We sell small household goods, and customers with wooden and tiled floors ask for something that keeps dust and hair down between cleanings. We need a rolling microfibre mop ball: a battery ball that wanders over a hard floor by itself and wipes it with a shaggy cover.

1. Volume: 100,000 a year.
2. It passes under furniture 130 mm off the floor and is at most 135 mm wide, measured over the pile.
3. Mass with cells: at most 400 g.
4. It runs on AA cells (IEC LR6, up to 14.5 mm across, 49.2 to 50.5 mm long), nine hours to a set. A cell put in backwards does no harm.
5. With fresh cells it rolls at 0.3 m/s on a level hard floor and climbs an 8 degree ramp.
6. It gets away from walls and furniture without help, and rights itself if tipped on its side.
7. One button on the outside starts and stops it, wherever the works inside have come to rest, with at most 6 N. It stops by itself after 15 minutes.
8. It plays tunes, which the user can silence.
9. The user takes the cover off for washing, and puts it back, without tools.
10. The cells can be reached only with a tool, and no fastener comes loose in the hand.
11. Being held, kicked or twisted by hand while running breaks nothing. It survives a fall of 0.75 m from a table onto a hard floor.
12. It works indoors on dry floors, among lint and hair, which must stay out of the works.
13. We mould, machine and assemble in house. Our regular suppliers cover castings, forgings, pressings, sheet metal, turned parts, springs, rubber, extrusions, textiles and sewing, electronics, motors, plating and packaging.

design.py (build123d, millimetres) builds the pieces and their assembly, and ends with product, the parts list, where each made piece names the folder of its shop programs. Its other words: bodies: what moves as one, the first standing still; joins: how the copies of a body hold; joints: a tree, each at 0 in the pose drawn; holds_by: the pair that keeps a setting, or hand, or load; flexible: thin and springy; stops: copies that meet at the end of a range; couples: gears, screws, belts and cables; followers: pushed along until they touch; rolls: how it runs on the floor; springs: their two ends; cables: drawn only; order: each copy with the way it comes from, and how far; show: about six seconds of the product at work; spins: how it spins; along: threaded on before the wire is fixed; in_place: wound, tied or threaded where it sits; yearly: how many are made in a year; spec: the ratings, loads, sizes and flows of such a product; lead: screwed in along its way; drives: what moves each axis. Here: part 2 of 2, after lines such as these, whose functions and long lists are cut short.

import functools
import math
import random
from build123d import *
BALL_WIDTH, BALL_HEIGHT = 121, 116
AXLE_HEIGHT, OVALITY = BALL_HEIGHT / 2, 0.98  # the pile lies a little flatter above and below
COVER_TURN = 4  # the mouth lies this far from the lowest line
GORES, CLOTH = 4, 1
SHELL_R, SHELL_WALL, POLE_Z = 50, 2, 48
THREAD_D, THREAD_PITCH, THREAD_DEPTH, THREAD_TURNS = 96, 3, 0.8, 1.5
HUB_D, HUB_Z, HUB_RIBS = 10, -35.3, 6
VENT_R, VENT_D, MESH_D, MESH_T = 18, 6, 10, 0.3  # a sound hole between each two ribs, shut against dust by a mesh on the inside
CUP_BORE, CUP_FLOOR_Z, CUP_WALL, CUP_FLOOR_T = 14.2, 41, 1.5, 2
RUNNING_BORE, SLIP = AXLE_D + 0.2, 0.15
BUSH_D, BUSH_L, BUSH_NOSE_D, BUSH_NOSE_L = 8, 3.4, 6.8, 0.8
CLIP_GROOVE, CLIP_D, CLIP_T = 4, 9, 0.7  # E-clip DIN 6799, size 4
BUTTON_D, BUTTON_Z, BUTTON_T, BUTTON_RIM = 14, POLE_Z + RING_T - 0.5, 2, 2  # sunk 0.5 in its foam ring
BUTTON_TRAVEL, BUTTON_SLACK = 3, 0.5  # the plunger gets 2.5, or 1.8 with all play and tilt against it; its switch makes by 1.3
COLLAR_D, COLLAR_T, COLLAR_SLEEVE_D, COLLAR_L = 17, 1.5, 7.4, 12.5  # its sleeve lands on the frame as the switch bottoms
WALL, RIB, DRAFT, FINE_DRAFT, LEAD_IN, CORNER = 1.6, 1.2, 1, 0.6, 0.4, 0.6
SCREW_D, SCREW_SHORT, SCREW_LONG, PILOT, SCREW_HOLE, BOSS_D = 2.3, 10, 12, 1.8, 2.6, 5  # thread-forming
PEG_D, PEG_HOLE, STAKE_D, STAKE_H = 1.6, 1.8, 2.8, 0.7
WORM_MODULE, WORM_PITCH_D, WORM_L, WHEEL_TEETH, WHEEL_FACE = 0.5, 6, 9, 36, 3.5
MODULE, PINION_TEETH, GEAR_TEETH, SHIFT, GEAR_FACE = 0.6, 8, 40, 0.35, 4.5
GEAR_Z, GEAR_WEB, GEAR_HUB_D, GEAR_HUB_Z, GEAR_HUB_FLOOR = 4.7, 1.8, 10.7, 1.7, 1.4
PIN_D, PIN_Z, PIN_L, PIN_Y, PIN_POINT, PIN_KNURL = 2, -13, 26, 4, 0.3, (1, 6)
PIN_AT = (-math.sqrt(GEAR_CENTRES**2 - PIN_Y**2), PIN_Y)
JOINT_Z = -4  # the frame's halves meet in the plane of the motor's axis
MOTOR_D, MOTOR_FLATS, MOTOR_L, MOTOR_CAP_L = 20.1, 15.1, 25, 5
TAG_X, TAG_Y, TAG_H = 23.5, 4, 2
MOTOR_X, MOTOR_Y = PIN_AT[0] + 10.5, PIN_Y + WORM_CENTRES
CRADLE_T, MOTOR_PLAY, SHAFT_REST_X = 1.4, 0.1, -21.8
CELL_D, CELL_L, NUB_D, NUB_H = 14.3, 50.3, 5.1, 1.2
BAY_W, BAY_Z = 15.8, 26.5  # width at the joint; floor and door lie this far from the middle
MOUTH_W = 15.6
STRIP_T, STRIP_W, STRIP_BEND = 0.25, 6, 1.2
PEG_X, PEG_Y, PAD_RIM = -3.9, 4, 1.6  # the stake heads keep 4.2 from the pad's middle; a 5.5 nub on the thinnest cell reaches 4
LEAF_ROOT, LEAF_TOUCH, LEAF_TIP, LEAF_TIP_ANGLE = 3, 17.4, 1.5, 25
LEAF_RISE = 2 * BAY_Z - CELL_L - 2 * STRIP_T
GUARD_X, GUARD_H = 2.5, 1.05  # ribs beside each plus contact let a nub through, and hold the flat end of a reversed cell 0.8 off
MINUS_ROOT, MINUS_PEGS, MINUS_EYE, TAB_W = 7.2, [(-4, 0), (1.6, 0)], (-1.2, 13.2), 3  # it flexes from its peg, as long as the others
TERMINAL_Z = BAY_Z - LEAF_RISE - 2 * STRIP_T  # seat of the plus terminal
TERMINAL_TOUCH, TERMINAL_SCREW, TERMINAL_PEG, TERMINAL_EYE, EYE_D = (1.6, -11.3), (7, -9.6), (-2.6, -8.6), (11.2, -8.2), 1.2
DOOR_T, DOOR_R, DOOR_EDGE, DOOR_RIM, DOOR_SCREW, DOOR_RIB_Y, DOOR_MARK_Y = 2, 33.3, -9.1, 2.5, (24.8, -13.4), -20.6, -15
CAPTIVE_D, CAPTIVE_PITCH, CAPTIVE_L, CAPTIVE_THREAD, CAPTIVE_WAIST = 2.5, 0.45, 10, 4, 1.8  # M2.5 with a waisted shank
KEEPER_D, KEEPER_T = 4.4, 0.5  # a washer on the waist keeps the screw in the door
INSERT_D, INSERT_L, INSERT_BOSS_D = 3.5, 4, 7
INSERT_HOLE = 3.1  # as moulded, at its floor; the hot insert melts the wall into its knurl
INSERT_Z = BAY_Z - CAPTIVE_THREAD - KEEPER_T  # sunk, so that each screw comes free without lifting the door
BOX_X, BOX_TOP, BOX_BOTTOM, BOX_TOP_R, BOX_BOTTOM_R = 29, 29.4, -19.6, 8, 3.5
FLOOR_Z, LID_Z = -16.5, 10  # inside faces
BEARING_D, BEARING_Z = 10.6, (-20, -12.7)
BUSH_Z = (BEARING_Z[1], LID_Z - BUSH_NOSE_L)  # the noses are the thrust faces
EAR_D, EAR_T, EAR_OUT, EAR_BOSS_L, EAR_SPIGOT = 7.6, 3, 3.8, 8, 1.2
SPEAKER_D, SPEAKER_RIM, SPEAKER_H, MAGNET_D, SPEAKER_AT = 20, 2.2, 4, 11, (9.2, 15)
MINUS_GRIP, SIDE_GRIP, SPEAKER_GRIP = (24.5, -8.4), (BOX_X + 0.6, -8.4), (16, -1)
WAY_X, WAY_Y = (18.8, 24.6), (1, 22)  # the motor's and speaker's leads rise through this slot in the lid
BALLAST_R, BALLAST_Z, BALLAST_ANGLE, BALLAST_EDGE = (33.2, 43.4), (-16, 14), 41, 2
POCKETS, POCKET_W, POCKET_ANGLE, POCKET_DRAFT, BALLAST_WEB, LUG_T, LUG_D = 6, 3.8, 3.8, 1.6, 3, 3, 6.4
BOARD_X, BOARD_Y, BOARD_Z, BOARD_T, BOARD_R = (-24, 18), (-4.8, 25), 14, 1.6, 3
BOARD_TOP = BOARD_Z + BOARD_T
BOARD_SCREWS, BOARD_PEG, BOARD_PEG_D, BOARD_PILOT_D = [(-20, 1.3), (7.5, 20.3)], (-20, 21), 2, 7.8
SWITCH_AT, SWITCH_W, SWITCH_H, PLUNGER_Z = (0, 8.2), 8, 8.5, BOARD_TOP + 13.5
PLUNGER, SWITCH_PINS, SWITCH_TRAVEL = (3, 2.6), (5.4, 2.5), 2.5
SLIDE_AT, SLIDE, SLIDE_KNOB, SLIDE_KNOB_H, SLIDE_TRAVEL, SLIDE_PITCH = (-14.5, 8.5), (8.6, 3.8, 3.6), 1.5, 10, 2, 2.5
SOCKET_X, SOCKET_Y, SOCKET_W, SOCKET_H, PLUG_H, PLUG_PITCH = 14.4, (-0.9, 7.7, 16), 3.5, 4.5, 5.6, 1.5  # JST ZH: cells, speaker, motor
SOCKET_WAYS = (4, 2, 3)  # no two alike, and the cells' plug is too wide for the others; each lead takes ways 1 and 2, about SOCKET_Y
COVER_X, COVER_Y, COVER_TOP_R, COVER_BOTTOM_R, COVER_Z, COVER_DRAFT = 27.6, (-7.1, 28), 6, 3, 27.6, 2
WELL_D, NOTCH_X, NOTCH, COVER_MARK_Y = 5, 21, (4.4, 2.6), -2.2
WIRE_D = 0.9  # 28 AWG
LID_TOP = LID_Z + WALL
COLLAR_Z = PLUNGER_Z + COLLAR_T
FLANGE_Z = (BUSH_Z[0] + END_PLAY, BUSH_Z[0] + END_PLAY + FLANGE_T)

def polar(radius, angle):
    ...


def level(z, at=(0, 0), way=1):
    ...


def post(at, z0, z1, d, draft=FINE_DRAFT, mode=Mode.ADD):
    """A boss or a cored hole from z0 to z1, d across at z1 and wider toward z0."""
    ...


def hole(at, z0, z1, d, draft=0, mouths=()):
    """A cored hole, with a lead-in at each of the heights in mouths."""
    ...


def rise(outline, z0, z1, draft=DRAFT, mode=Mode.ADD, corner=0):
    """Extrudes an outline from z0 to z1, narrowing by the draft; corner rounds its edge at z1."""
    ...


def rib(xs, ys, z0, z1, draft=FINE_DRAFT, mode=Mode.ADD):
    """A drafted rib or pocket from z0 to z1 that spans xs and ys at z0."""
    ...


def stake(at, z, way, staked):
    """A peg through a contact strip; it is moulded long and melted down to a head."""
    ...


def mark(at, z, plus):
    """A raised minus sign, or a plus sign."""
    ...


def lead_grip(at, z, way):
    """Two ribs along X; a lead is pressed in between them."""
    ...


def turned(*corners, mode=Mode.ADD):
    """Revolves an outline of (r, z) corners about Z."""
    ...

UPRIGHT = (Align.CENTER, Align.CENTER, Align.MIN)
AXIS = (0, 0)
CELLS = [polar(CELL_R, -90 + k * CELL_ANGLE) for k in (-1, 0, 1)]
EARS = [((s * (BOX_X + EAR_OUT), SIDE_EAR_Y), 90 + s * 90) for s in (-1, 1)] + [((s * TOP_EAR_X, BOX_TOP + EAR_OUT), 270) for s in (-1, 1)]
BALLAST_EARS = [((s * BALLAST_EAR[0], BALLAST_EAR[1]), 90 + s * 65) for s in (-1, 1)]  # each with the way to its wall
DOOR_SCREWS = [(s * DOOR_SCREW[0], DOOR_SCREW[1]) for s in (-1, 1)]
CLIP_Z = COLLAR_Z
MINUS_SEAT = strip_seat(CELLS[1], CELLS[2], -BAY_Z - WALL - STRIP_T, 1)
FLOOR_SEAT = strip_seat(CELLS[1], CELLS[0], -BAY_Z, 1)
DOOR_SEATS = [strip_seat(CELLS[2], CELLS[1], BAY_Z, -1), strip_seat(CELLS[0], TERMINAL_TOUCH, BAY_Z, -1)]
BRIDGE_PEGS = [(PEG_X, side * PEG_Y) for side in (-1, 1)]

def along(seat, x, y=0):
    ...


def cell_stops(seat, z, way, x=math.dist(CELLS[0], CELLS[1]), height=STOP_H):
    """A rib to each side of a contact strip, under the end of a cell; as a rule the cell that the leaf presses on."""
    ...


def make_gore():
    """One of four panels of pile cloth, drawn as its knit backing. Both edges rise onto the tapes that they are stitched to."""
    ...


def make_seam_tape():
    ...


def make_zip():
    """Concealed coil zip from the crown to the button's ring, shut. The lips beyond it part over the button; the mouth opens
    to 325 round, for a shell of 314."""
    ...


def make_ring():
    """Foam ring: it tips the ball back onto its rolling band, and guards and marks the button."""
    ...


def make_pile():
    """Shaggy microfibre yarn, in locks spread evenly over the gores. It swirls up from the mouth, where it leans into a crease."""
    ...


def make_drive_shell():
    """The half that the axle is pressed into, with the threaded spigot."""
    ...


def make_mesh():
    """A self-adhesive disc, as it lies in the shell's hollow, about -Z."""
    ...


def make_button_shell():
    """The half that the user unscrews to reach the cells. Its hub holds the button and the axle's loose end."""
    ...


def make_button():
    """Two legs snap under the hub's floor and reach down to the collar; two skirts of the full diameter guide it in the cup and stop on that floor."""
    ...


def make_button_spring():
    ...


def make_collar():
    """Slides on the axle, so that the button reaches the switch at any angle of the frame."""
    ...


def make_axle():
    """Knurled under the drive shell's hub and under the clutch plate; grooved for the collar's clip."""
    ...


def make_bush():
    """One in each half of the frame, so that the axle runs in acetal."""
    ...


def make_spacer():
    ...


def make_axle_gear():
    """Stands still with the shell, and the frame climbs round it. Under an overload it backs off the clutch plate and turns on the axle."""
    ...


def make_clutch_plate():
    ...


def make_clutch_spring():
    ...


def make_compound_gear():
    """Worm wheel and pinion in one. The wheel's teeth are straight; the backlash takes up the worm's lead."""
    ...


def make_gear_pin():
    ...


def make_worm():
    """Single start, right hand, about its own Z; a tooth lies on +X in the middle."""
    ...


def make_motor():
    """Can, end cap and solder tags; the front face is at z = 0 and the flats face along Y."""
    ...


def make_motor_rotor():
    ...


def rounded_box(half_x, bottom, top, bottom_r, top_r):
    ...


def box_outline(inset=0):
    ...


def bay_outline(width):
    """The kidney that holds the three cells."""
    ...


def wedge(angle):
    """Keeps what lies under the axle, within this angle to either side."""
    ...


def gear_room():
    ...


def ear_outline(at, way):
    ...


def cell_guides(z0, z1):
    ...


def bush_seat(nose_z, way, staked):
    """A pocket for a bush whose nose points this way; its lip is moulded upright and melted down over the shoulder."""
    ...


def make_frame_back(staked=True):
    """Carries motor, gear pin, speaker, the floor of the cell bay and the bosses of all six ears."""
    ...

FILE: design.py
def make_frame_front(staked=True):
    """Closes the gears, carries the board, and has the mouth of the cell bay."""
    with BuildPart() as front:
        rise(box_outline(), JOINT_Z, LID_TOP)
        rise(bay_outline(BAY_W + 2 * WALL), JOINT_Z, BAY_Z)
        for at, way in EARS + BALLAST_EARS:
            rise(ear_outline(at, way), JOINT_Z, JOINT_Z + EAR_T)
            hole(at, JOINT_Z, JOINT_Z + EAR_SPIGOT + 0.1, BOSS_D - 0.5, 8)
            hole(at, JOINT_Z, JOINT_Z + EAR_T, SCREW_HOLE)
        for at in DOOR_SCREWS:
            post(at, LID_TOP, BAY_Z, INSERT_BOSS_D)
        lead_grip(SIDE_GRIP, JOINT_Z, 1)
        for (x, _), half in ((TERMINAL_SCREW, 2.3), (TERMINAL_TOUCH, 0.8), (TERMINAL_PEG, 1.1)):
            rib((x - half, x + half), (-14.4, COVER_Y[0] - 0.2), LID_TOP, TERMINAL_Z)
        rib((-11, 14.5), (-16, -6), BAY_Z, TERMINAL_Z, DRAFT, Mode.SUBTRACT)  # room for the link and the plus terminal
        post(TERMINAL_PEG, TERMINAL_Z, TERMINAL_Z + 0.8, PEG_D, 2 * DRAFT)  # keeps the terminal from turning with its screw
        rise(gear_room(), JOINT_Z, LID_Z, mode=Mode.SUBTRACT, corner=CORNER)
        rise(bay_outline(BAY_W), JOINT_Z, TERMINAL_Z, FINE_DRAFT, Mode.SUBTRACT)
        rise(bay_outline(MOUTH_W), BAY_Z, TERMINAL_Z, 2 * DRAFT, Mode.SUBTRACT)
        cell_guides(TERMINAL_Z, JOINT_Z)
        hole(TERMINAL_SCREW, TERMINAL_Z, LID_TOP + 1, PILOT - 0.1, FINE_DRAFT, [TERMINAL_Z])
        for at in DOOR_SCREWS:
            hole(at, BAY_Z, BAY_Z - KEEPER_T - 0.3, KEEPER_D + 0.3, DRAFT)
            hole(at, BAY_Z, INSERT_Z, INSERT_D + 0.2, FINE_DRAFT)
            hole(at, INSERT_Z, INSERT_Z - INSERT_L - 1, INSERT_HOLE, FINE_DRAFT)
            hole(at, LID_Z - CORNER, INSERT_Z - INSERT_L - 1, CAPTIVE_D + 0.2, FINE_DRAFT)

        # axle bearing, which also centres the board; gear pin; posts under the board
        post(AXIS, LID_TOP, BOARD_Z, BEARING_D, DRAFT)
        post(AXIS, BOARD_Z, BOARD_TOP, BOARD_PILOT_D - 0.2, 0)
        bush_seat(BUSH_Z[1], -1, staked)
        hole(AXIS, BUSH_Z[1] + BUSH_L, BOARD_TOP, RUNNING_BORE + 0.2, DRAFT)
        post(PIN_AT, LID_TOP, BOARD_Z - 0.8, BOSS_D - 0.4)
        hole(PIN_AT, LID_Z, BOARD_Z - 0.8, PIN_D + 0.1, mouths=[LID_Z])
        for at in BOARD_SCREWS:
            post(at, LID_TOP, BOARD_Z, BOSS_D)
            post(at, LID_Z, LID_Z - 3.4, BOSS_D - 0.4)
            hole(at, BOARD_Z, LID_Z - 3.4, PILOT, mouths=[BOARD_Z])
        post(BOARD_PEG, LID_TOP, BOARD_Z, 3.2)
        post(BOARD_PEG, BOARD_Z, BOARD_TOP + 0.6, BOARD_PEG_D - 0.2, 2 * DRAFT)
        rib((BOARD_X[1] - RIB, BOARD_X[1]), (SOCKET_Y[0], SOCKET_Y[2]), LID_TOP, BOARD_Z)
        rib(WAY_X, WAY_Y, LID_Z, LID_TOP, 0, Mode.SUBTRACT)

        # ribs that locate the board cover, and ribs that hold the motor down
        inside = WALL + 0.15
        rib((inside - COVER_X, inside - COVER_X + RIB), (2, 18), LID_TOP, LID_TOP + 1.5)
        rib((-14, 14), (COVER_Y[1] - inside - RIB, COVER_Y[1] - inside), LID_TOP, LID_TOP + 1.5)
        for x, start in ((MOTOR_X + 4, MOTOR_Y - 2), (MOTOR_X + 17, MOTOR_Y - 6)):
            rib((x - RIB / 2, x + RIB / 2), (start, MOTOR_Y + 6), LID_Z, JOINT_Z + (MOTOR_FLATS + MOTOR_PLAY) / 2)
    return front.part


def make_board_cover():
    """Its two wells clamp the board. The collar sinks through its roof, so the cover lifts off over it."""
    roof_z = COVER_Z - WALL
    with BuildPart() as cover:
        rise(cover_outline(), LID_TOP, COVER_Z, COVER_DRAFT, corner=CORNER + WALL)
        rise(cover_outline(WALL), LID_TOP, roof_z, COVER_DRAFT, Mode.SUBTRACT, CORNER)
        for at in BOARD_SCREWS:
            post(at, roof_z, BOARD_TOP, WELL_D + 2 * RIB, DRAFT)
            hole(at, COVER_Z, BOARD_TOP + WALL, WELL_D, DRAFT)
            hole(at, BOARD_TOP, BOARD_TOP + WALL, SCREW_HOLE)
        rise(cover_openings(), roof_z - CORNER, COVER_Z, 0, Mode.SUBTRACT)
        lead_notch(Mode.SUBTRACT)
        for x, _ in CELLS[::2]:
            mark((x, COVER_MARK_Y), COVER_Z, True)
    return cover.part


def cover_outline(inset=0):
    return rounded_box(COVER_X - inset, COVER_Y[0] + inset, COVER_Y[1] - inset, COVER_BOTTOM_R - inset, COVER_TOP_R - inset)


def lead_notch(mode):
    """The cells' two leads pass under the cover's rim here."""
    rib((NOTCH_X - NOTCH[0] / 2, NOTCH_X + NOTCH[0] / 2), (COVER_Y[0] - 1, COVER_Y[0] + 3), LID_TOP, LID_TOP + NOTCH[1], 3, mode)


def cover_openings():
    with BuildSketch() as openings:
        Circle(COLLAR_D / 2 + 0.6)
        with Locations(SWITCH_AT):
            RectangleRounded(PLUNGER[0] + 1.2, PLUNGER[1] + 1.2, 0.5)
        with Locations(SLIDE_AT):
            RectangleRounded(SLIDE_KNOB + SLIDE_TRAVEL + 1.4, SLIDE_KNOB + 1.2, 0.5)
    return openings.sketch


def door_outline(inset=0):
    with BuildSketch() as outline:
        Circle(DOOR_R - inset)
        with Locations((0, DOOR_EDGE - inset)):
            Rectangle(2 * (BOX_X + 0.6 - inset), 2 * DOOR_R, align=(Align.CENTER, Align.MAX), mode=Mode.INTERSECT)
        fillet(outline.vertices().group_by(Axis.Y)[-1], 3 - inset)
    return outline.sketch


def make_cell_door(staked=True):
    """Rimmed against the push of the contacts. Its two strips close the circuit only when it is screwed down."""
    top = BAY_Z + DOOR_T
    with BuildPart() as door:
        rise(door_outline(), BAY_Z, top + DOOR_RIM, 2 * DRAFT)
        rise(door_outline(RIB + 0.15), top + DOOR_RIM, top, 2 * DRAFT, Mode.SUBTRACT)
        half = math.sqrt((DOOR_R - 0.4) ** 2 - DOOR_RIB_Y**2)
        rib((-half, half), (DOOR_RIB_Y, DOOR_RIB_Y + RIB), top, top + DOOR_RIM - 0.2)
        for x, _ in CELLS[::2]:
            rib(((x - RIB) / 2, (x + RIB) / 2), (1.6 - DOOR_R, DOOR_EDGE - 0.8), top, top + DOOR_RIM - 0.5)
        for (x, _), plus in zip(CELLS, (True, False, True)):
            mark((x, DOOR_MARK_Y), top, plus)
        with BuildSketch() as lip:  # enters the mouth of the bay
            add(bay_outline(MOUTH_W - 0.3))
            add(bay_outline(MOUTH_W - 2.3), mode=Mode.SUBTRACT)
            with Locations((0, CELLS[1][1] - 2.2)):
                Rectangle(2 * DOOR_R, DOOR_R, align=(Align.CENTER, Align.MAX), mode=Mode.INTERSECT)
        rise(lip.sketch, BAY_Z, BAY_Z - 1, 0)
        for at in DOOR_SCREWS:
            hole(at, BAY_Z, top, CAPTIVE_D + 0.3)
        cell_stops(DOOR_SEATS[0], BAY_Z, -1)
        for strip in DOOR_SEATS:
            cell_stops(strip, BAY_Z, -1, GUARD_X, GUARD_H)
            for peg in BRIDGE_PEGS:
                stake(along(strip, *peg), BAY_Z, -1, staked)
    return door.part


LUG_Z = (JOINT_Z + EAR_T, JOINT_Z + EAR_T + LUG_T)


def sector(inner, outer, angle):
    """A piece of a ring under the axle, with round corners."""
    with BuildSketch() as outline:
        Circle(outer)
        Circle(inner, mode=Mode.SUBTRACT)
        wedge(angle)
        fillet(outline.vertices(), BALLAST_EDGE)
    return outline.sketch


def make_ballast():
    """The pendulum's weight, at the frame's lowest place; cored from both ends to keep its walls sound."""
    middle_r = sum(BALLAST_R) / 2
    with BuildPart() as ballast:
        for end in BALLAST_Z:
            rise(sector(*BALLAST_R, BALLAST_ANGLE), LUG_Z[0], end)
        ends = ballast.edges().group_by(Axis.Z)
        chamfer(ends[0] + ends[-1], 1)
        for side, (at, _) in zip((-1, 1), BALLAST_EARS):
            with BuildSketch() as lug:
                SlotCenterPoint([(a + b) / 2 for a, b in zip(at, polar(middle_r - 0.5, -90 + side * (BALLAST_ANGLE - 3)))], at, LUG_D)
            rise(lug.sketch, *LUG_Z, 2 * DRAFT)
            hole(at, LUG_Z[1], LUG_Z[0], SCREW_HOLE, 2 * DRAFT)
        step, floors = 2 * (BALLAST_ANGLE - 2.2) / POCKETS, [LUG_Z[0] + side * BALLAST_WEB / 2 for side in (-1, 1)]
        for k in range(POCKETS):
            way = -90 + step * (k - (POCKETS - 1) / 2)
            with BuildSketch() as pocket:
                SlotCenterPoint(polar(middle_r * math.cos(math.radians(POCKET_ANGLE / 2)), way), polar(middle_r, way + POCKET_ANGLE / 2), POCKET_W)
            for end, floor in zip(BALLAST_Z, floors):
                rise(pocket.sketch, end, floor, POCKET_DRAFT, Mode.SUBTRACT)
        fillet([edge for edge in ballast.edges() if any(abs(edge.position_at(0.2).Z - z) + abs(edge.position_at(0.8).Z - z) < 0.01 for z in floors)], 0.6)
        mark((0, -BALLAST_R[0] - 2.3), BALLAST_Z[1], False)  # beside the middle cell
    return ballast.part


# ---------------------------------------------------------------- contacts
def leaf_angle(root, rise_by):
    """The slope at which a leaf's crest stands so far above its pad."""
    low, high = 0, 45
    for _ in range(30):
        slope = (low + high) / 2
        low, high = (slope, high) if leaf_line(root, slope)[1] < rise_by else (low, slope)
    return slope


def leaf_line(root, slope):
    """Length of the leaf's straight part, and the height of its crest above the pad."""
    turn, both = math.radians(slope), 2 * STRIP_BEND + STRIP_T
    straight = (LEAF_TOUCH - root - both * math.sin(turn)) / math.cos(turn)
    return straight, both * (1 - math.cos(turn)) + straight * math.sin(turn)


def leaf_strip(pad, root, rise_by, holes):
    """A pad on z = 0, of corners (x, y, radius), and a leaf that rises along +X from its root to a round crest."""
    with BuildSketch() as flat:
        with BuildLine():
            Polyline((root, STRIP_W / 2), *[corner[:2] for corner in pad], (root, -STRIP_W / 2), close=True)
        make_face()
        for x, y, radius in pad:
            fillet(flat.vertices().sort_by_distance((x, y, 0))[0], radius)
    rise(flat.sketch, 0, STRIP_T, 0)
    slope, r = leaf_angle(root, rise_by), STRIP_BEND + STRIP_T / 2
    with BuildSketch(Plane.XZ) as side:
        with BuildLine():
            heel = JernArc((root, STRIP_T / 2), (1, 0), r, slope)
            leaf = PolarLine(heel @ 1, leaf_line(root, slope)[0], slope)
            crest = JernArc(leaf @ 1, leaf % 1, r, -slope - LEAF_TIP_ANGLE)
            PolarLine(crest @ 1, LEAF_TIP, -LEAF_TIP_ANGLE)
        trace(line_width=STRIP_T)
    extrude(side.sketch, STRIP_W / 2, both=True)
    for at, d in holes:
        hole(at, 0, STRIP_T, d)


def bridge_shape():
    """Pad, root, rise and holes. The pad is a tee whose arms take the pegs, out of the nub's reach."""
    arm = [(PEG_X + PAD_RIM, STRIP_W / 2, 0.5), (PEG_X + PAD_RIM, PEG_Y + PAD_RIM, 1.5), (PEG_X - PAD_RIM, PEG_Y + PAD_RIM, 1.5)]
    return arm + [(x, -y, r) for x, y, r in reversed(arm)], LEAF_ROOT, LEAF_RISE, [(peg, PEG_HOLE) for peg in BRIDGE_PEGS]


def minus_shape():
    """Pad, root, rise and holes. The solder tab stands out past the bay's wall, in free air."""
    (x, y), half, end = MINUS_EYE, STRIP_W / 2, MINUS_PEGS[0][0] - 2
    tab = [(x + TAB_W / 2, half, 0.5), (x + TAB_W / 2, y + TAB_W / 2, 1), (x - TAB_W / 2, y + TAB_W / 2, 1), (x - TAB_W / 2, half, 0.5)]
    holes = [(peg, PEG_HOLE) for peg in MINUS_PEGS] + [(MINUS_EYE, EYE_D)]
    return tab + [(end, half, 1), (end, -half, 1)], MINUS_ROOT, LEAF_RISE + WALL + STRIP_T, holes


def make_bridge_contact():
    """Its pad takes one cell's plus nub, and its leaf presses on the next cell, or on the plus terminal."""
    with BuildPart() as contact:
        leaf_strip(*bridge_shape())
    return contact.part


def make_minus_terminal():
    """Lies outside the bay's floor, where its lead is soldered on once the frame is shut; the leaf rises through a window."""
    with BuildPart() as terminal:
        leaf_strip(*minus_shape())
    return terminal.part


def plus_outline():
    """It keeps 1 from the cells' bay all along."""
    (x, y), (eye_x, eye_y), (peg_x, peg_y), (touch_x, touch_y) = TERMINAL_SCREW, TERMINAL_EYE, TERMINAL_PEG, TERMINAL_TOUCH
    top, low = COVER_Y[0], touch_y - 1.9
    return [(peg_x - 1.6, top), (peg_x - 1.6, peg_y - 1.5), (touch_x - 2, low), (touch_x + 3.4, low), (x + 1.4, y - 1.8), (eye_x - 0.8, eye_y - 1.2), (eye_x + 1.2, eye_y - 1), (eye_x + 1.2, top)]


def make_plus_terminal():
    with BuildPart() as terminal:
        with BuildSketch() as blank:
            with BuildLine():
                Polyline(*plus_outline(), close=True)
            make_face()
            fillet(blank.vertices(), LEAD_IN)
        rise(blank.sketch, 0, STRIP_T, 0)
        hole(TERMINAL_SCREW, 0, STRIP_T, SCREW_HOLE)
        hole(TERMINAL_PEG, 0, STRIP_T, PEG_HOLE)
        hole(TERMINAL_EYE, 0, STRIP_T, EYE_D)
    return terminal.part


# ---------------------------------------------------------------- board and bought parts
BOARD_HOLES = [(AXIS, BOARD_PILOT_D), (BOARD_PEG, BOARD_PEG_D + 0.1)] + [(at, SCREW_HOLE) for at in BOARD_SCREWS]


def make_board():
    with BuildPart() as board:
        with BuildSketch():
            with Locations((sum(BOARD_X) / 2, sum(BOARD_Y) / 2)):
                RectangleRounded(BOARD_X[1] - BOARD_X[0], BOARD_Y[1] - BOARD_Y[0], BOARD_R)
        extrude(amount=BOARD_T)
        for at, d in BOARD_HOLES:
            hole(at, 0, BOARD_T, d)
    return board.part


def make_start_switch():
    with BuildPart() as body:
        Box(SWITCH_W, SWITCH_W, SWITCH_H, align=UPRIGHT)
        with Locations((0, 0, SWITCH_H - 3.5 - SWITCH_TRAVEL)):
            Box(5.2, 5.2, 2 + SWITCH_TRAVEL, align=UPRIGHT, mode=Mode.SUBTRACT)
            Box(PLUNGER[0] + 0.1, PLUNGER[1] + 0.1, SWITCH_H, align=UPRIGHT, mode=Mode.SUBTRACT)
    return body.part


def make_start_plunger():
    with BuildPart() as plunger:
        with Locations((0, 0, SWITCH_H - 3.5)):
            Box(5.1, 5.1, 2, align=UPRIGHT)
            Box(*PLUNGER, PLUNGER_Z - BOARD_TOP - SWITCH_H + 3.5, align=UPRIGHT)
    return plunger.part


def make_sound_switch():
    with BuildPart() as body:
        Box(*SLIDE, align=UPRIGHT)
        with Locations((0, 0, 1)):
            Box(4 + SLIDE_TRAVEL, 2.7, 2.1, align=UPRIGHT, mode=Mode.SUBTRACT)
            Box(SLIDE_KNOB + SLIDE_TRAVEL + 0.1, SLIDE_KNOB + 0.1, SLIDE[2], align=UPRIGHT, mode=Mode.SUBTRACT)
    return body.part


def make_sound_knob():
    with BuildPart() as knob:
        with Locations((-SLIDE_TRAVEL / 2, 0, 1.05)):
            Box(4, 2.6, 2, align=UPRIGHT)
            Box(SLIDE_KNOB, SLIDE_KNOB, SLIDE[2] + SLIDE_KNOB_H - 1.05, align=UPRIGHT)
    return knob.part


def keyed_body(ways, grow, mode):
    with Locations((0, 0, 1.5)):
        Box(2.2 + grow, ways * PLUG_PITCH + 0.5 + grow, SOCKET_H - 1.5, align=UPRIGHT, mode=mode)
        with Locations((1.3, 0, 0)):
            Box(0.9, 1 + grow, SOCKET_H - 1.5, align=UPRIGHT, mode=mode)


def make_socket(ways):
    with BuildPart() as socket:
        Box(SOCKET_W, (ways + 1) * PLUG_PITCH, SOCKET_H, align=UPRIGHT)
        keyed_body(ways, 0, Mode.SUBTRACT)
    return socket.part


def make_plug(ways):
    with BuildPart() as plug:
        keyed_body(ways, 0.03, Mode.ADD)  # a friction fit
        with Locations((0, 0, SOCKET_H)):
            Box(2.6, (ways + 1) * PLUG_PITCH, PLUG_H - SOCKET_H, align=UPRIGHT)
    return plug.part


def make_speaker():
    with BuildPart() as speaker:
        turned((SPEAKER_D / 2 - 1.5, 0), (SPEAKER_D / 2, 0), (SPEAKER_D / 2, SPEAKER_RIM), (MAGNET_D / 2, SPEAKER_RIM), (MAGNET_D / 2, SPEAKER_H), (0, SPEAKER_H), (0, 0.8), (SPEAKER_D / 2 - 1.5, 0.8))
    return speaker.part


def make_cell():
    with BuildPart() as cell:
        post(AXIS, 0, CELL_L - NUB_H, CELL_D, 0)
        chamfer(cell.edges().filter_by(GeomType.CIRCLE), 0.4)
        post(AXIS, CELL_L - NUB_H, CELL_L, NUB_D, 0)
    return cell.part


def cross_recess(z):
    with Locations((0, 0, z)):
        for turn in (0, 90):
            Box(2.2, 0.5, 1.5, rotation=(0, 0, turn), align=UPRIGHT, mode=Mode.SUBTRACT)


def make_screw(length):
    r = SCREW_D / 2
    with BuildPart() as screw:
        turned((0, -length), (0.25, -length), (r, 1.84 - length), (r, 0), (2.2, 0), (2.2, 1.1), (1.45, 1.9), (0, 1.9))
        cross_recess(1)
    return screw.part


def make_door_screw():
    r, waist, neck = CAPTIVE_D / 2, CAPTIVE_WAIST / 2, CAPTIVE_THREAD - CAPTIVE_L
    with BuildPart() as screw:
        turned((0, -CAPTIVE_L), (r - 0.3, -CAPTIVE_L), (r, 0.3 - CAPTIVE_L), (r, neck), (waist, neck), (waist, 0), (2 * r, 0), (2 * r, 0.9), (1.45, 2.1), (0, 2.1))
        cross_recess(1)
    return screw.part


def make_keeper():
    with BuildPart() as keeper:
        post(AXIS, 0, -KEEPER_T, KEEPER_D, 0)
        hole(AXIS, 0, -KEEPER_T, CAPTIVE_WAIST + 0.1)
    return keeper.part


def make_insert():
    with BuildPart() as insert:
        post(AXIS, 0, -INSERT_L, INSERT_D, 0)
        hole(AXIS, 0, -INSERT_L, CAPTIVE_D)
    return insert.part


def make_clip():
    with BuildPart() as clip:
        with BuildSketch():
            Circle(CLIP_D / 2)
            Circle(CLIP_GROOVE / 2, mode=Mode.SUBTRACT)
            Rectangle(CLIP_D, CLIP_GROOVE - 0.4, align=(Align.MIN, Align.CENTER), mode=Mode.SUBTRACT)
        extrude(amount=CLIP_T)
    return clip.part


# ---------------------------------------------------------------- places
BALL = Plane((0, 0, AXLE_HEIGHT), x_dir=(-1, 0, 0), z_dir=(0, 1, 0))
MOTOR_SEAT = Plane((MOTOR_X, MOTOR_Y, JOINT_Z), x_dir=(0, -1, 0), z_dir=(-1, 0, 0))
WORM_SEAT = Plane((PIN_AT[0], MOTOR_Y, JOINT_Z), x_dir=(0, -1, 0), z_dir=(-1, 0, 0))
CELL_SEATS = [level(BAY_Z - STRIP_T - CELL_L, CELLS[0]), level(CELL_L + STRIP_T - BAY_Z, CELLS[1], -1), level(BAY_Z - STRIP_T - CELL_L, CELLS[2])]
VENT_ANGLE = math.degrees(math.asin(VENT_R / (SHELL_R - SHELL_WALL)))
SOCKET_SEATS = {ways: level(BOARD_TOP, (SOCKET_X, y + (ways - 2) * PLUG_PITCH / 2)) for y, ways in zip(SOCKET_Y, SOCKET_WAYS)}


def inside(seat):
    return BALL.location * (seat.location if isinstance(seat, Plane) else seat)


def point(x, y, z):
    return [round(v, 3) for v in BALL.from_local_coords((x, y, z))]


def heading(x, y, z):
    return [round(v, 4) for v in (BALL.from_local_coords((x, y, z)) - BALL.origin).normalized()]


if __name__ == "__main__":
    bridge, cell, bush = make_bridge_contact(), make_cell(), make_bush()
    screw, long_screw, ring, gore, tape = make_screw(SCREW_SHORT), make_screw(SCREW_LONG), make_ring(), make_gore(), make_seam_tape()
    door_screw, keeper, insert, mesh = make_door_screw(), make_keeper(), make_insert(), make_mesh()
    ball = BALL.location
    assembly = Compound(children=[
        ball * make_frame_back(),  # Frame back-1
        ball * make_frame_front(),  # Frame front-1
        ball * make_ballast(),  # Ballast-1
        *[inside(level(z, way=way)) * bush for z, way in zip(BUSH_Z, (1, -1))],  # Bush
        inside(level(PIN_Z, PIN_AT)) * make_gear_pin(),  # Gear pin-1
        inside(level(0, PIN_AT)) * make_compound_gear(),  # Compound gear-1
        inside(MOTOR_SEAT) * make_motor(),  # Motor-1
        inside(MOTOR_SEAT) * make_motor_rotor(),  # Motor rotor-1
        inside(WORM_SEAT) * make_worm(),  # Worm-1
        inside(level(FLOOR_Z, SPEAKER_AT)) * make_speaker(),  # Speaker-1
        *[inside(place) * bridge for place in (FLOOR_SEAT, *DOOR_SEATS)],  # Bridge contact
        inside(MINUS_SEAT) * make_minus_terminal(),  # Minus terminal-1
        inside(level(TERMINAL_Z)) * make_plus_terminal(),  # Plus terminal-1
        *[inside(place) * cell for place in CELL_SEATS],  # Cell
        ball * make_cell_door(),  # Cell door-1
        inside(level(BOARD_Z)) * make_board(),  # Board-1
        inside(level(BOARD_TOP, SWITCH_AT)) * make_start_switch(),  # Start switch-1
        inside(level(BOARD_TOP, SWITCH_AT)) * make_start_plunger(),  # Start plunger-1
        inside(level(BOARD_TOP, SLIDE_AT)) * make_sound_switch(),  # Sound switch-1
        inside(level(BOARD_TOP, SLIDE_AT)) * make_sound_knob(),  # Sound knob-1
        inside(SOCKET_SEATS[2]) * make_socket(2),  # Socket-1
        inside(SOCKET_SEATS[3]) * make_socket(3),  # Three-way socket-1
        inside(SOCKET_SEATS[4]) * make_socket(4),  # Four-way socket-1
        inside(SOCKET_SEATS[2]) * make_plug(2),  # Plug-1
        inside(SOCKET_SEATS[3]) * make_plug(3),  # Three-way plug-1
        inside(SOCKET_SEATS[4]) * make_plug(4),  # Four-way plug-1
        ball * make_board_cover(),  # Board cover-1
        *[inside(level(JOINT_Z + EAR_T, at)) * screw for at, _ in EARS],  # Screw
        inside(level(TERMINAL_Z + STRIP_T, TERMINAL_SCREW)) * screw,  # Screw-5
        *[inside(level(BOARD_TOP + WALL, at)) * screw for at in BOARD_SCREWS],  # Screw
        *[inside(level(INSERT_Z, at)) * insert for at in DOOR_SCREWS],  # Insert
        *[inside(level(BAY_Z + DOOR_T, at)) * door_screw for at in DOOR_SCREWS],  # Door screw
        *[inside(level(BAY_Z, at)) * keeper for at in DOOR_SCREWS],  # Keeper
        *[inside(level(LUG_Z[1], at)) * long_screw for at, _ in BALLAST_EARS],  # Ballast screw
        ball * make_axle(),  # Axle-1
        ball * make_axle_gear(),  # Axle gear-1
        ball * make_clutch_plate(),  # Clutch plate-1
        inside(level(FLANGE_Z[1])) * make_clutch_spring(),  # Clutch spring-1
        inside(level(HUB_Z)) * make_spacer(),  # Spacer-1
        ball * make_collar(),  # Collar-1
        inside(level(CLIP_Z)) * make_clip(),  # Clip-1
        ball * make_drive_shell(),  # Drive shell-1
        *[ball * Rot(0, 0, k * 360 / HUB_RIBS) * Rot(0, -VENT_ANGLE, 0) * mesh for k in range(HUB_RIBS)],  # Dust mesh
        ball * make_button_shell(),  # Button shell-1
        ball * make_button(),  # Button-1
        inside(level(CUP_FLOOR_Z)) * make_button_spring(),  # Button spring-1
        *[inside(level(way * POLE_Z, way=way)) * ring for way in (-1, 1)],  # Locating ring
        *[ball * Rot(0, 0, k * 360 / GORES - 90 - COVER_TURN) * gore for k in range(GORES)],  # Gore
        *[ball * Rot(0, 0, k * 360 / GORES - 90 - COVER_TURN) * tape for k in range(1, GORES)],  # Seam tape
        ball * Rot(0, 0, -90 - COVER_TURN) * make_zip(),  # Zip-1
        ball * make_pile(),  # Pile-1
    ])


# ---------------------------------------------------------------- product
def copies(name, count):
    return [f"{name}-{k + 1}" for k in range(count)]

def lead(colour, *route):
    """A wire on the frame through points (x, y, z, and the way that it runs there)."""
    return {"d": WIRE_D, "finish": f"{colour} plastic", "through": [["frame", point(*stop[:3]), heading(*stop[3])] for stop in route]}


def into_plug(x, socket, pin):
    """The last stretch of a lead: up through the lid at x, over the board's edge and down into its plug."""
    y, top, r = SOCKET_Y[socket] + pin * PLUG_PITCH / 2, BOARD_TOP + PLUG_H, (x - SOCKET_X) / 2
    return [(x, y, top, UP), (x - r, y, top + r, LEFT), (SOCKET_X, y, top, DOWN)]


UP, DOWN, LEFT, RIGHT, NORTH = (0, 0, 1), (0, 0, -1), (-1, 0, 0), (1, 0, 0), (0, 1, 0)
OUT, BACK = heading(*UP), heading(*DOWN)
RISER_X, TAG_TOP = 21.4, JOINT_Z + MOTOR_FLATS / 2 + TAG_H
EYE, UNDER_Z = along(MINUS_SEAT, *MINUS_EYE), FLOOR_Z - WALL - 1.5
GORE_COPIES, TAPES, SCREWS, BRIDGES = copies("Gore", GORES), copies("Seam tape", GORES - 1), copies("Screw", 7), copies("Bridge contact", 3)
MESHES = copies("Dust mesh", HUB_RIBS)
SOCKETS, PLUGS = ["Socket-1", "Three-way socket-1", "Four-way socket-1"], ["Plug-1", "Three-way plug-1", "Four-way plug-1"]
SEWING = sorted([(2 * k + 1, gore) for k, gore in enumerate(GORE_COPIES)] + [(2 * k + 2, tape) for k, tape in enumerate(TAPES)])  # round the ball from the zip
MOTOR_NAME = "130 size brushed DC motor 4.5 V, 14400 rpm, 0.08 A free, 0.8 A and 1.9 mN m at stall, knurled 2 x 20 shaft"
START_NAME, SOUND_NAME = "8 x 8 two-pole momentary push switch, 30 V 0.1 A, 2 N, 2.5 mm stroke, with return spring", "SS-12D00 G10 slide switch with detent, 50 V 0.3 A"
YELLOW, WHITE, GREY = "#fdc511 fabric", "#f2f0ea plastic", "#8d9096 plastic"


def made(name, material, finish, **more):
    return {name: {"folder": name.lower().replace(" ", "_"), "material": material, "finish": finish, **more}}


def put(*names, way=OUT, travel=40):
    return {"put": list(names), "from": way, "travel": travel}


product = {
    "name": "Rolling microfibre mop ball",
    "yearly": 100000,
    "pieces": {
        **made("Gore", "fabric", YELLOW),
        **made("Locating ring", "foam", "#fdc511 foam"),
        **made("Drive shell", "ABS", WHITE),
        **made("Button shell", "ABS", WHITE),
        **made("Button", "acetal (POM)", "#e8641e plastic"),
        **made("Button spring", "stainless steel 304", "stainless steel"),
        **made("Collar", "acetal (POM)", WHITE),
        **made("Axle", "bolt steel 23MnB4", "nickel"),
        **made("Axle gear", "acetal (POM)", WHITE),
        **made("Clutch plate", "acetal (POM)", WHITE),
        **made("Clutch spring", "stainless steel 304", "stainless steel"),
        **made("Spacer", "acetal (POM)", WHITE),
        **made("Bush", "acetal (POM)", WHITE),
        **made("Compound gear", "PA6", "#e6dfc4 plastic"),
        **made("Gear pin", "cold-heading steel C10C", "nickel"),
        **made("Worm", "acetal (POM)", WHITE),
        **made("Frame back", "ABS", GREY, set=True),
        **made("Frame front", "ABS", GREY, set=True),
        **made("Board cover", "ABS", GREY),
        **made("Cell door", "ABS", GREY, set=True),
        **made("Ballast", "zinc", "zinc"),
        **made("Bridge contact", "stainless spring steel 301", "nickel", flexible=True),
        **made("Minus terminal", "stainless spring steel 301", "nickel", flexible=True),
        **made("Plus terminal", "brass C260", "nickel"),
        **made("Board", "FR4", "green"),
        "Pile": {"bought": "polyester microfibre pile 12 mm, as knitted into the cloth of the gores", "material": "fabric", "finish": YELLOW, "grams": 9},
        "Dust mesh": {"bought": f"self-adhesive polyester acoustic mesh disc {MESH_D} mm", "material": "fabric", "finish": "black fabric", "grams": 0.01},
        "Seam tape": {"bought": "knitted polyester seam tape 12 mm", "material": "fabric", "finish": YELLOW, "grams": 0.4},
        "Zip": {"bought": "concealed nylon coil zip No. 3, closed end, 15 cm, with locking slider", "material": "fabric", "finish": YELLOW, "grams": 2},
        "Motor": {"bought": MOTOR_NAME, "material": "steel", "finish": "zinc steel", "grams": 12},
        "Motor rotor": {"bought": MOTOR_NAME, "material": "steel", "finish": "steel", "grams": 5},
        "Speaker": {"bought": "speaker 20 mm, 32 ohm 0.5 W", "finish": "black plastic", "grams": 2.5},
        "Start switch": {"bought": START_NAME, "finish": "black plastic", "grams": 0.7},
        "Start plunger": {"bought": START_NAME, "finish": "blue plastic", "grams": 0.1},
        "Sound switch": {"bought": SOUND_NAME, "finish": "nickel", "grams": 0.3},
        "Sound knob": {"bought": SOUND_NAME, "finish": "black plastic", "grams": 0.05},
        "Socket": {"bought": "JST B2B-ZR keyed header socket, 2 pins, 1 A", "finish": "white plastic", "grams": 0.1},
        "Three-way socket": {"bought": "JST B3B-ZR keyed header socket, 3 pins, 1 A", "finish": "white plastic", "grams": 0.13},
        "Four-way socket": {"bought": "JST B4B-ZR keyed header socket, 4 pins, 1 A", "finish": "white plastic", "grams": 0.16},
        "Plug": {"bought": "JST ZHR-2 keyed plug, 2 pins, 1 A", "finish": "white plastic", "grams": 0.1},
        "Three-way plug": {"bought": "JST ZHR-3 keyed plug, 3 pins, 1 A", "finish": "white plastic", "grams": 0.12},
        "Four-way plug": {"bought": "JST ZHR-4 keyed plug, 4 pins, 1 A", "finish": "white plastic", "grams": 0.14},
        "Cell": {"bought": "CELL AA", "grams": 23},
        "Screw": {"bought": f"TAPPING {SCREW_D}x{SCREW_SHORT}"},
        "Ballast screw": {"bought": f"TAPPING {SCREW_D}x{SCREW_LONG}"},
        "Door screw": {"bought": f"captive pan head screw M{CAPTIVE_D} x {CAPTIVE_L}, cross recess, waisted shank", "material": "steel", "finish": "zinc steel", "grams": 0.5,
                       "threads": [{"male": True, "d": CAPTIVE_D, "pitch": CAPTIVE_PITCH, "from": [0, 0, CAPTIVE_THREAD - CAPTIVE_L], "to": [0, 0, -CAPTIVE_L]}]},
        "Keeper": {"bought": f"nylon retaining washer for M{CAPTIVE_D} captive screws", "material": "PA6", "finish": "white plastic", "grams": 0.01, "flexible": True},
        "Insert": {"bought": f"INSERT M{CAPTIVE_D}x{INSERT_L}"},
        "Clip": {"bought": f"DIN6799 {CLIP_GROOVE}"},
    },
    "bodies": {
        "frame": ["Frame back-1"],
        "shell": ["Drive shell-1", "Button shell-1", "Axle-1", "Axle gear-1", "Clutch plate-1", "Clutch spring-1", "Clip-1", "Button spring-1", "Spacer-1", *MESHES, *copies("Locating ring", 2), *GORE_COPIES, *TAPES, "Zip-1", "Pile-1"],
        "compound gear": ["Compound gear-1"],
        "rotor": ["Motor rotor-1", "Worm-1"],
        "button": ["Button-1"],
        "collar": ["Collar-1"],
        "plunger": ["Start plunger-1"],
        "knob": ["Sound knob-1"],
    },
    "joins": [
        ["Gear pin-1", "Frame back-1", "press"],
        ["Frame back-1", "Bush-1", "stake"],
        ["Frame front-1", "Bush-2", "stake"],
        ["Worm-1", "Motor rotor-1", "press"],
        ["Clutch plate-1", "Axle-1", "press"],
        *[[insert, "Frame front-1", "press"] for insert in copies("Insert", 2)],  # set in hot
        ["Axle-1", "Drive shell-1", "press"],
        ["Speaker-1", "Frame back-1", "glue"],
        ["Button-1", "Button shell-1", "snap"],
        ["Frame back-1", BRIDGES[0], "stake"],
        ["Frame back-1", "Minus terminal-1", "stake"],
        *[["Cell door-1", bridge, "stake"] for bridge in BRIDGES[1:]],
        *[[part, "Board-1", "solder"] for part in ("Start switch-1", "Sound switch-1", *SOCKETS)],
        *[[plug, socket, "press"] for plug, socket in zip(PLUGS, SOCKETS)],  # friction locks that unplug
        *[[mesh, "Drive shell-1", "glue"] for mesh in MESHES],
        ["Locating ring-1", "Drive shell-1", "glue"],
        ["Locating ring-2", "Button shell-1", "glue"],
        *[[gore, band, "sew"] for k, band in enumerate(["Zip-1", *TAPES]) for gore in (GORE_COPIES[k - 1], GORE_COPIES[k])],
        *[["Pile-1", gore, "sew"] for gore in GORE_COPIES],  # knitted into the backing
    ],
    "joints": [
        {"name": "drive", "type": "hinge", "on": "frame", "moves": "shell", "at": point(0, 0, 0), "axis": OUT},
        {"name": "compound gear", "type": "hinge", "on": "frame", "moves": "compound gear", "at": point(*PIN_AT, 0), "axis": OUT},
        {"name": "rotor", "type": "hinge", "on": "frame", "moves": "rotor", "at": point(MOTOR_X, MOTOR_Y, JOINT_Z), "axis": heading(*LEFT)},
        {"name": "button", "type": "slide", "on": "shell", "moves": "button", "at": point(0, 0, BUTTON_Z), "axis": BACK, "range": [0, BUTTON_TRAVEL]},
        {"name": "collar", "type": "slide", "on": "shell", "moves": "collar", "at": point(0, 0, COLLAR_Z), "axis": BACK, "range": [0, BUTTON_TRAVEL - BUTTON_SLACK]},
        {"name": "plunger", "type": "slide", "on": "frame", "moves": "plunger", "at": point(*SWITCH_AT, PLUNGER_Z), "axis": BACK, "range": [0, SWITCH_TRAVEL]},
        {"name": "sound", "type": "slide", "on": "frame", "moves": "knob", "at": point(*SLIDE_AT, BOARD_TOP), "axis": heading(*RIGHT), "range": [0, SLIDE_TRAVEL], "holds_by": ["Sound knob-1", "Sound switch-1"]},
    ],
    "stops": [
        *[{"joint": "button", "at": end, "between": ["Button-1", "Button shell-1"]} for end in (0, BUTTON_TRAVEL)],
        {"joint": "collar", "at": 0, "between": ["Collar-1", "Clip-1"]},
        {"joint": "collar", "at": BUTTON_TRAVEL - BUTTON_SLACK, "between": ["Collar-1", "Frame front-1"]},
    ],
    "couples": [
        {"follows": "compound gear", "drive": "drive", "ratio": -GEAR_TEETH / PINION_TEETH, "between": ["Compound gear-1", "Axle gear-1"]},
        {"follows": "rotor", "drive": "compound gear", "ratio": -WHEEL_TEETH, "between": ["Worm-1", "Compound gear-1"]},
    ],
    "followers": [
        {"joint": "collar", "between": ["Collar-1", "Button-1"], "toward": -1},
        {"joint": "plunger", "between": ["Start plunger-1", "Collar-1"], "toward": -1},
    ],
    "springs": [
        {"copy": "Button spring-1", "from": ["shell", point(0, 0, CUP_FLOOR_Z)], "to": ["button", point(0, 0, BUTTON_Z - BUTTON_T)]},
        {"copy": "Clutch spring-1", "from": ["shell", point(0, 0, FLANGE_Z[1])], "to": ["shell", point(0, 0, GEAR_HUB_Z)]},
    ],
    # 1.9 mN m x 180 x 0.42 (self-locking worm 0.45, spur pair 0.94) at stall, and 30% of that for good; 80 rpm free.
    # Lifting the frame level takes 0.041 N m, which is also the most that the ball can put to the floor: a slope of 12 degrees.
    "drives": [{"joint": "drive", "by": ["Motor-1", "Motor rotor-1"], "rated": 0.043, "peak": 0.145, "speed": 480, "brake": False}],
    "rolls": {"along": [1, 0, 0], "wheels": [["drive", "Pile-1"]], "driven_by": "drive"},
    "spins": {"axis": [0, 0, 1], "at": point(0, 0, 0)},
    # Supply: one rail, 4.5 V from three AA cells, 0.24 A on average and 0.8 A stalled, by the cell lead to J1 (4 ways), through
    #   reverse-cell guard Q1, fuse F1 (1.1 A, for a short) and power switch Q7. All of it rides on the frame, so no wire crosses the axle.
    # Start and stop: one pole of SW1 turns Q7 on, and U1 holds it by Q8; U1 reads the other pole. A second press, 15 minutes
    #   or a stall lets Q7 go, which cuts the rail from bridge and controller. Only the button turns it on again.
    # Motor, 0.8 A at most: H-bridge Q3 to Q6 (4 A), shunt R7, J3 (3 ways), motor lead. The worm holds the frame; no brake, no encoder.
    #   A stall draws 0.7 A from fresh cells and 0.44 from spent ones, a lifted frame 0.28; U1 switches off at 0.38 A for a second.
    # Speaker, 0.1 A: timer and tune controller U1, transistor Q2, sound switch SW2, J2 (2 ways), speaker lead.
    "cables": [  # each pair comes crimped into its plug; the cells' pair is laid on from outside and soldered when the frame is shut
        lead("red", (*TERMINAL_EYE, TERMINAL_Z, DOWN), (*TERMINAL_EYE, LID_TOP + 4.2, DOWN), (TERMINAL_EYE[0] + 3, -7.9, LID_TOP + 1.2, RIGHT), (NOTCH_X - 3.6, -7.9, LID_TOP + 1.2, RIGHT), (NOTCH_X - 0.6, -4.9, LID_TOP + 1.2, NORTH), (NOTCH_X - 0.6, SOCKET_Y[0] - PLUG_PITCH / 2, LID_TOP + 5.2, UP), *into_plug(NOTCH_X - 0.6, 0, -1)),
        lead("black", (*EYE, -BAY_Z - WALL, UP), (*EYE, UNDER_Z - 4, UP), (EYE[0] + 4, -9.6, UNDER_Z, (1, 0.3, 0)), (CELLS[2][0], -7.2, UNDER_Z, RIGHT), *[(x, MINUS_GRIP[1], UNDER_Z, RIGHT) for x in (MINUS_GRIP[0] - 2.5, SIDE_GRIP[0] - 3)], (*SIDE_GRIP, UNDER_Z + 3, UP), (*SIDE_GRIP, LID_TOP - 1.2, UP), (SIDE_GRIP[0] - 3, SIDE_GRIP[1], LID_TOP + 1.8, LEFT), (NOTCH_X + 3.6, SIDE_GRIP[1], LID_TOP + 1.6, LEFT), (NOTCH_X + 0.6, SIDE_GRIP[1] + 3, LID_TOP + 1.2, NORTH), (NOTCH_X + 0.6, SOCKET_Y[0] + PLUG_PITCH / 2, LID_TOP + 6.4, UP), *into_plug(NOTCH_X + 0.6, 0, 1)),
        *[lead(colour, (SPEAKER_AT[0] + pin, SPEAKER_AT[1] - 8, FLOOR_Z + SPEAKER_RIM + WIRE_D / 2, (0, -1, 0)), (SPEAKER_AT[0] + pin, 3, FLOOR_Z + 3 + pin / 4, (0, -1, 0)), *[(SPEAKER_GRIP[0] + out, SPEAKER_GRIP[1], FLOOR_Z + 3.2 + pin / 2, RIGHT) for out in (-2, 2)], (RISER_X + 1, 0.5 + pin / 2, FLOOR_Z + 9, UP), (RISER_X, 3.5 + pin, JOINT_Z + 6, UP), *into_plug(RISER_X, 1, pin)) for colour, pin in (("yellow", -1), ("green", 1))],
        *[lead(colour, (MOTOR_X + TAG_X, MOTOR_Y + pin * TAG_Y, TAG_TOP, UP), *into_plug(RISER_X, 2, pin)) for colour, pin in (("blue", -1), ("white", 1))],
    ],
    "order": [
        {"put": ["Frame back-1"]},
        put(BRIDGES[0], "Bush-1", "Gear pin-1", "Speaker-1"),
        put("Minus terminal-1", way=BACK),
        put("Compound gear-1"),
        {"group": "motor", "steps": [{"put": ["Motor-1", "Motor rotor-1"]}, put("Worm-1", way=heading(*LEFT), travel=20)]},
        put("@motor"),
        {"group": "axle", "steps": [{"put": ["Axle-1"]}, put("Clutch spring-1", travel=55), put("Axle gear-1"), put("Clutch plate-1")]},
        put("@axle", travel=60),
        {"group": "front", "steps": [{"put": ["Frame front-1"]}, put("Bush-2", way=BACK, travel=25), put(*copies("Insert", 2), travel=15)]},
        put("@front", travel=60),
        put(*SCREWS[:4]),
        put("Ballast-1", travel=60),
        put(*copies("Ballast screw", 2)),
        put("Plus terminal-1"),
        put(SCREWS[4]),
        {"group": "board", "steps": [{"put": ["Board-1"]}, put("Start switch-1", "Start plunger-1"), put("Sound switch-1", "Sound knob-1"), put(*SOCKETS)]},
        put("@board"),
        put(*PLUGS),
        put("Board cover-1"),
        put(*SCREWS[5:7]),
        put("Collar-1"),
        put("Clip-1", way=heading(*LEFT), travel=9),
        put("Spacer-1", way=BACK),
        {"group": "drive half", "steps": [{"put": ["Drive shell-1"]}, put(*MESHES, travel=60)]},
        put("@drive half", way=BACK, travel=70),
        put(*copies("Cell", 3), travel=60),
        {"group": "door", "steps": [{"put": ["Cell door-1"]}, put(*BRIDGES[1:], way=BACK, travel=15), put(*copies("Door screw", 2), travel=15), put(*copies("Keeper", 2), way=BACK, travel=15)]},
        put("@door"),
        {"group": "button half", "steps": [{"put": ["Button shell-1"]}, put("Button spring-1", travel=15), put("Button-1", travel=25)]},
        {"put": ["@button half"], "path": [[v * 9 for v in OUT], [v * 50 for v in OUT]], "lead": THREAD_PITCH, "at": point(0, 0, 0)},
        put("Locating ring-1", way=BACK, travel=15),
        put("Locating ring-2", travel=15),
        {"group": "cover", "steps": [
            {"put": ["Zip-1"]},
            *[put(name, way=heading(*polar(1, k * 180 / GORES - 90 - COVER_TURN), 0), travel=60) for k, name in SEWING],
            {"put": ["Pile-1"], "in_place": "threaded"},  # the pile is in the cloth before the gores are cut
        ]},
        put("@cover", way=[0, 0, 1], travel=130),  # drawn over the shell with its zip open, then zipped shut
    ],
    "show": [
        {"move": {"button": BUTTON_TRAVEL}, "seconds": 0.4},
        {"move": {"button": 0}, "seconds": 0.3},
        {"move": {"drive": 360}, "seconds": 1.6},
        {"move": {"spin": 50}, "seconds": 0.7},
        {"move": {"drive": -180}, "seconds": 2},
        {"move": {"drive": 0, "spin": 0}, "seconds": 1},
    ],
    "spec": {
        "size": [BALL_WIDTH, BALL_WIDTH, BALL_HEIGHT],
        "grams": 273 + 3 * 23,
        "volts": 4.5,
        "watts": 1.1,
        "run_hours": 9,
        "work": [{"drive": "button", "by": "finger", "out": "plunger", "travel": BUTTON_TRAVEL - BUTTON_SLACK, "newtons": 2}],  # 4.7 N with the spring
        "loads": [{"joint": "drive", "newton_metres": 0.16}, {"on": "Ballast-1", "newtons": 40, "way": [1, 0, 0]}],  # stall, rounded up; a knock against a wall
    },
}
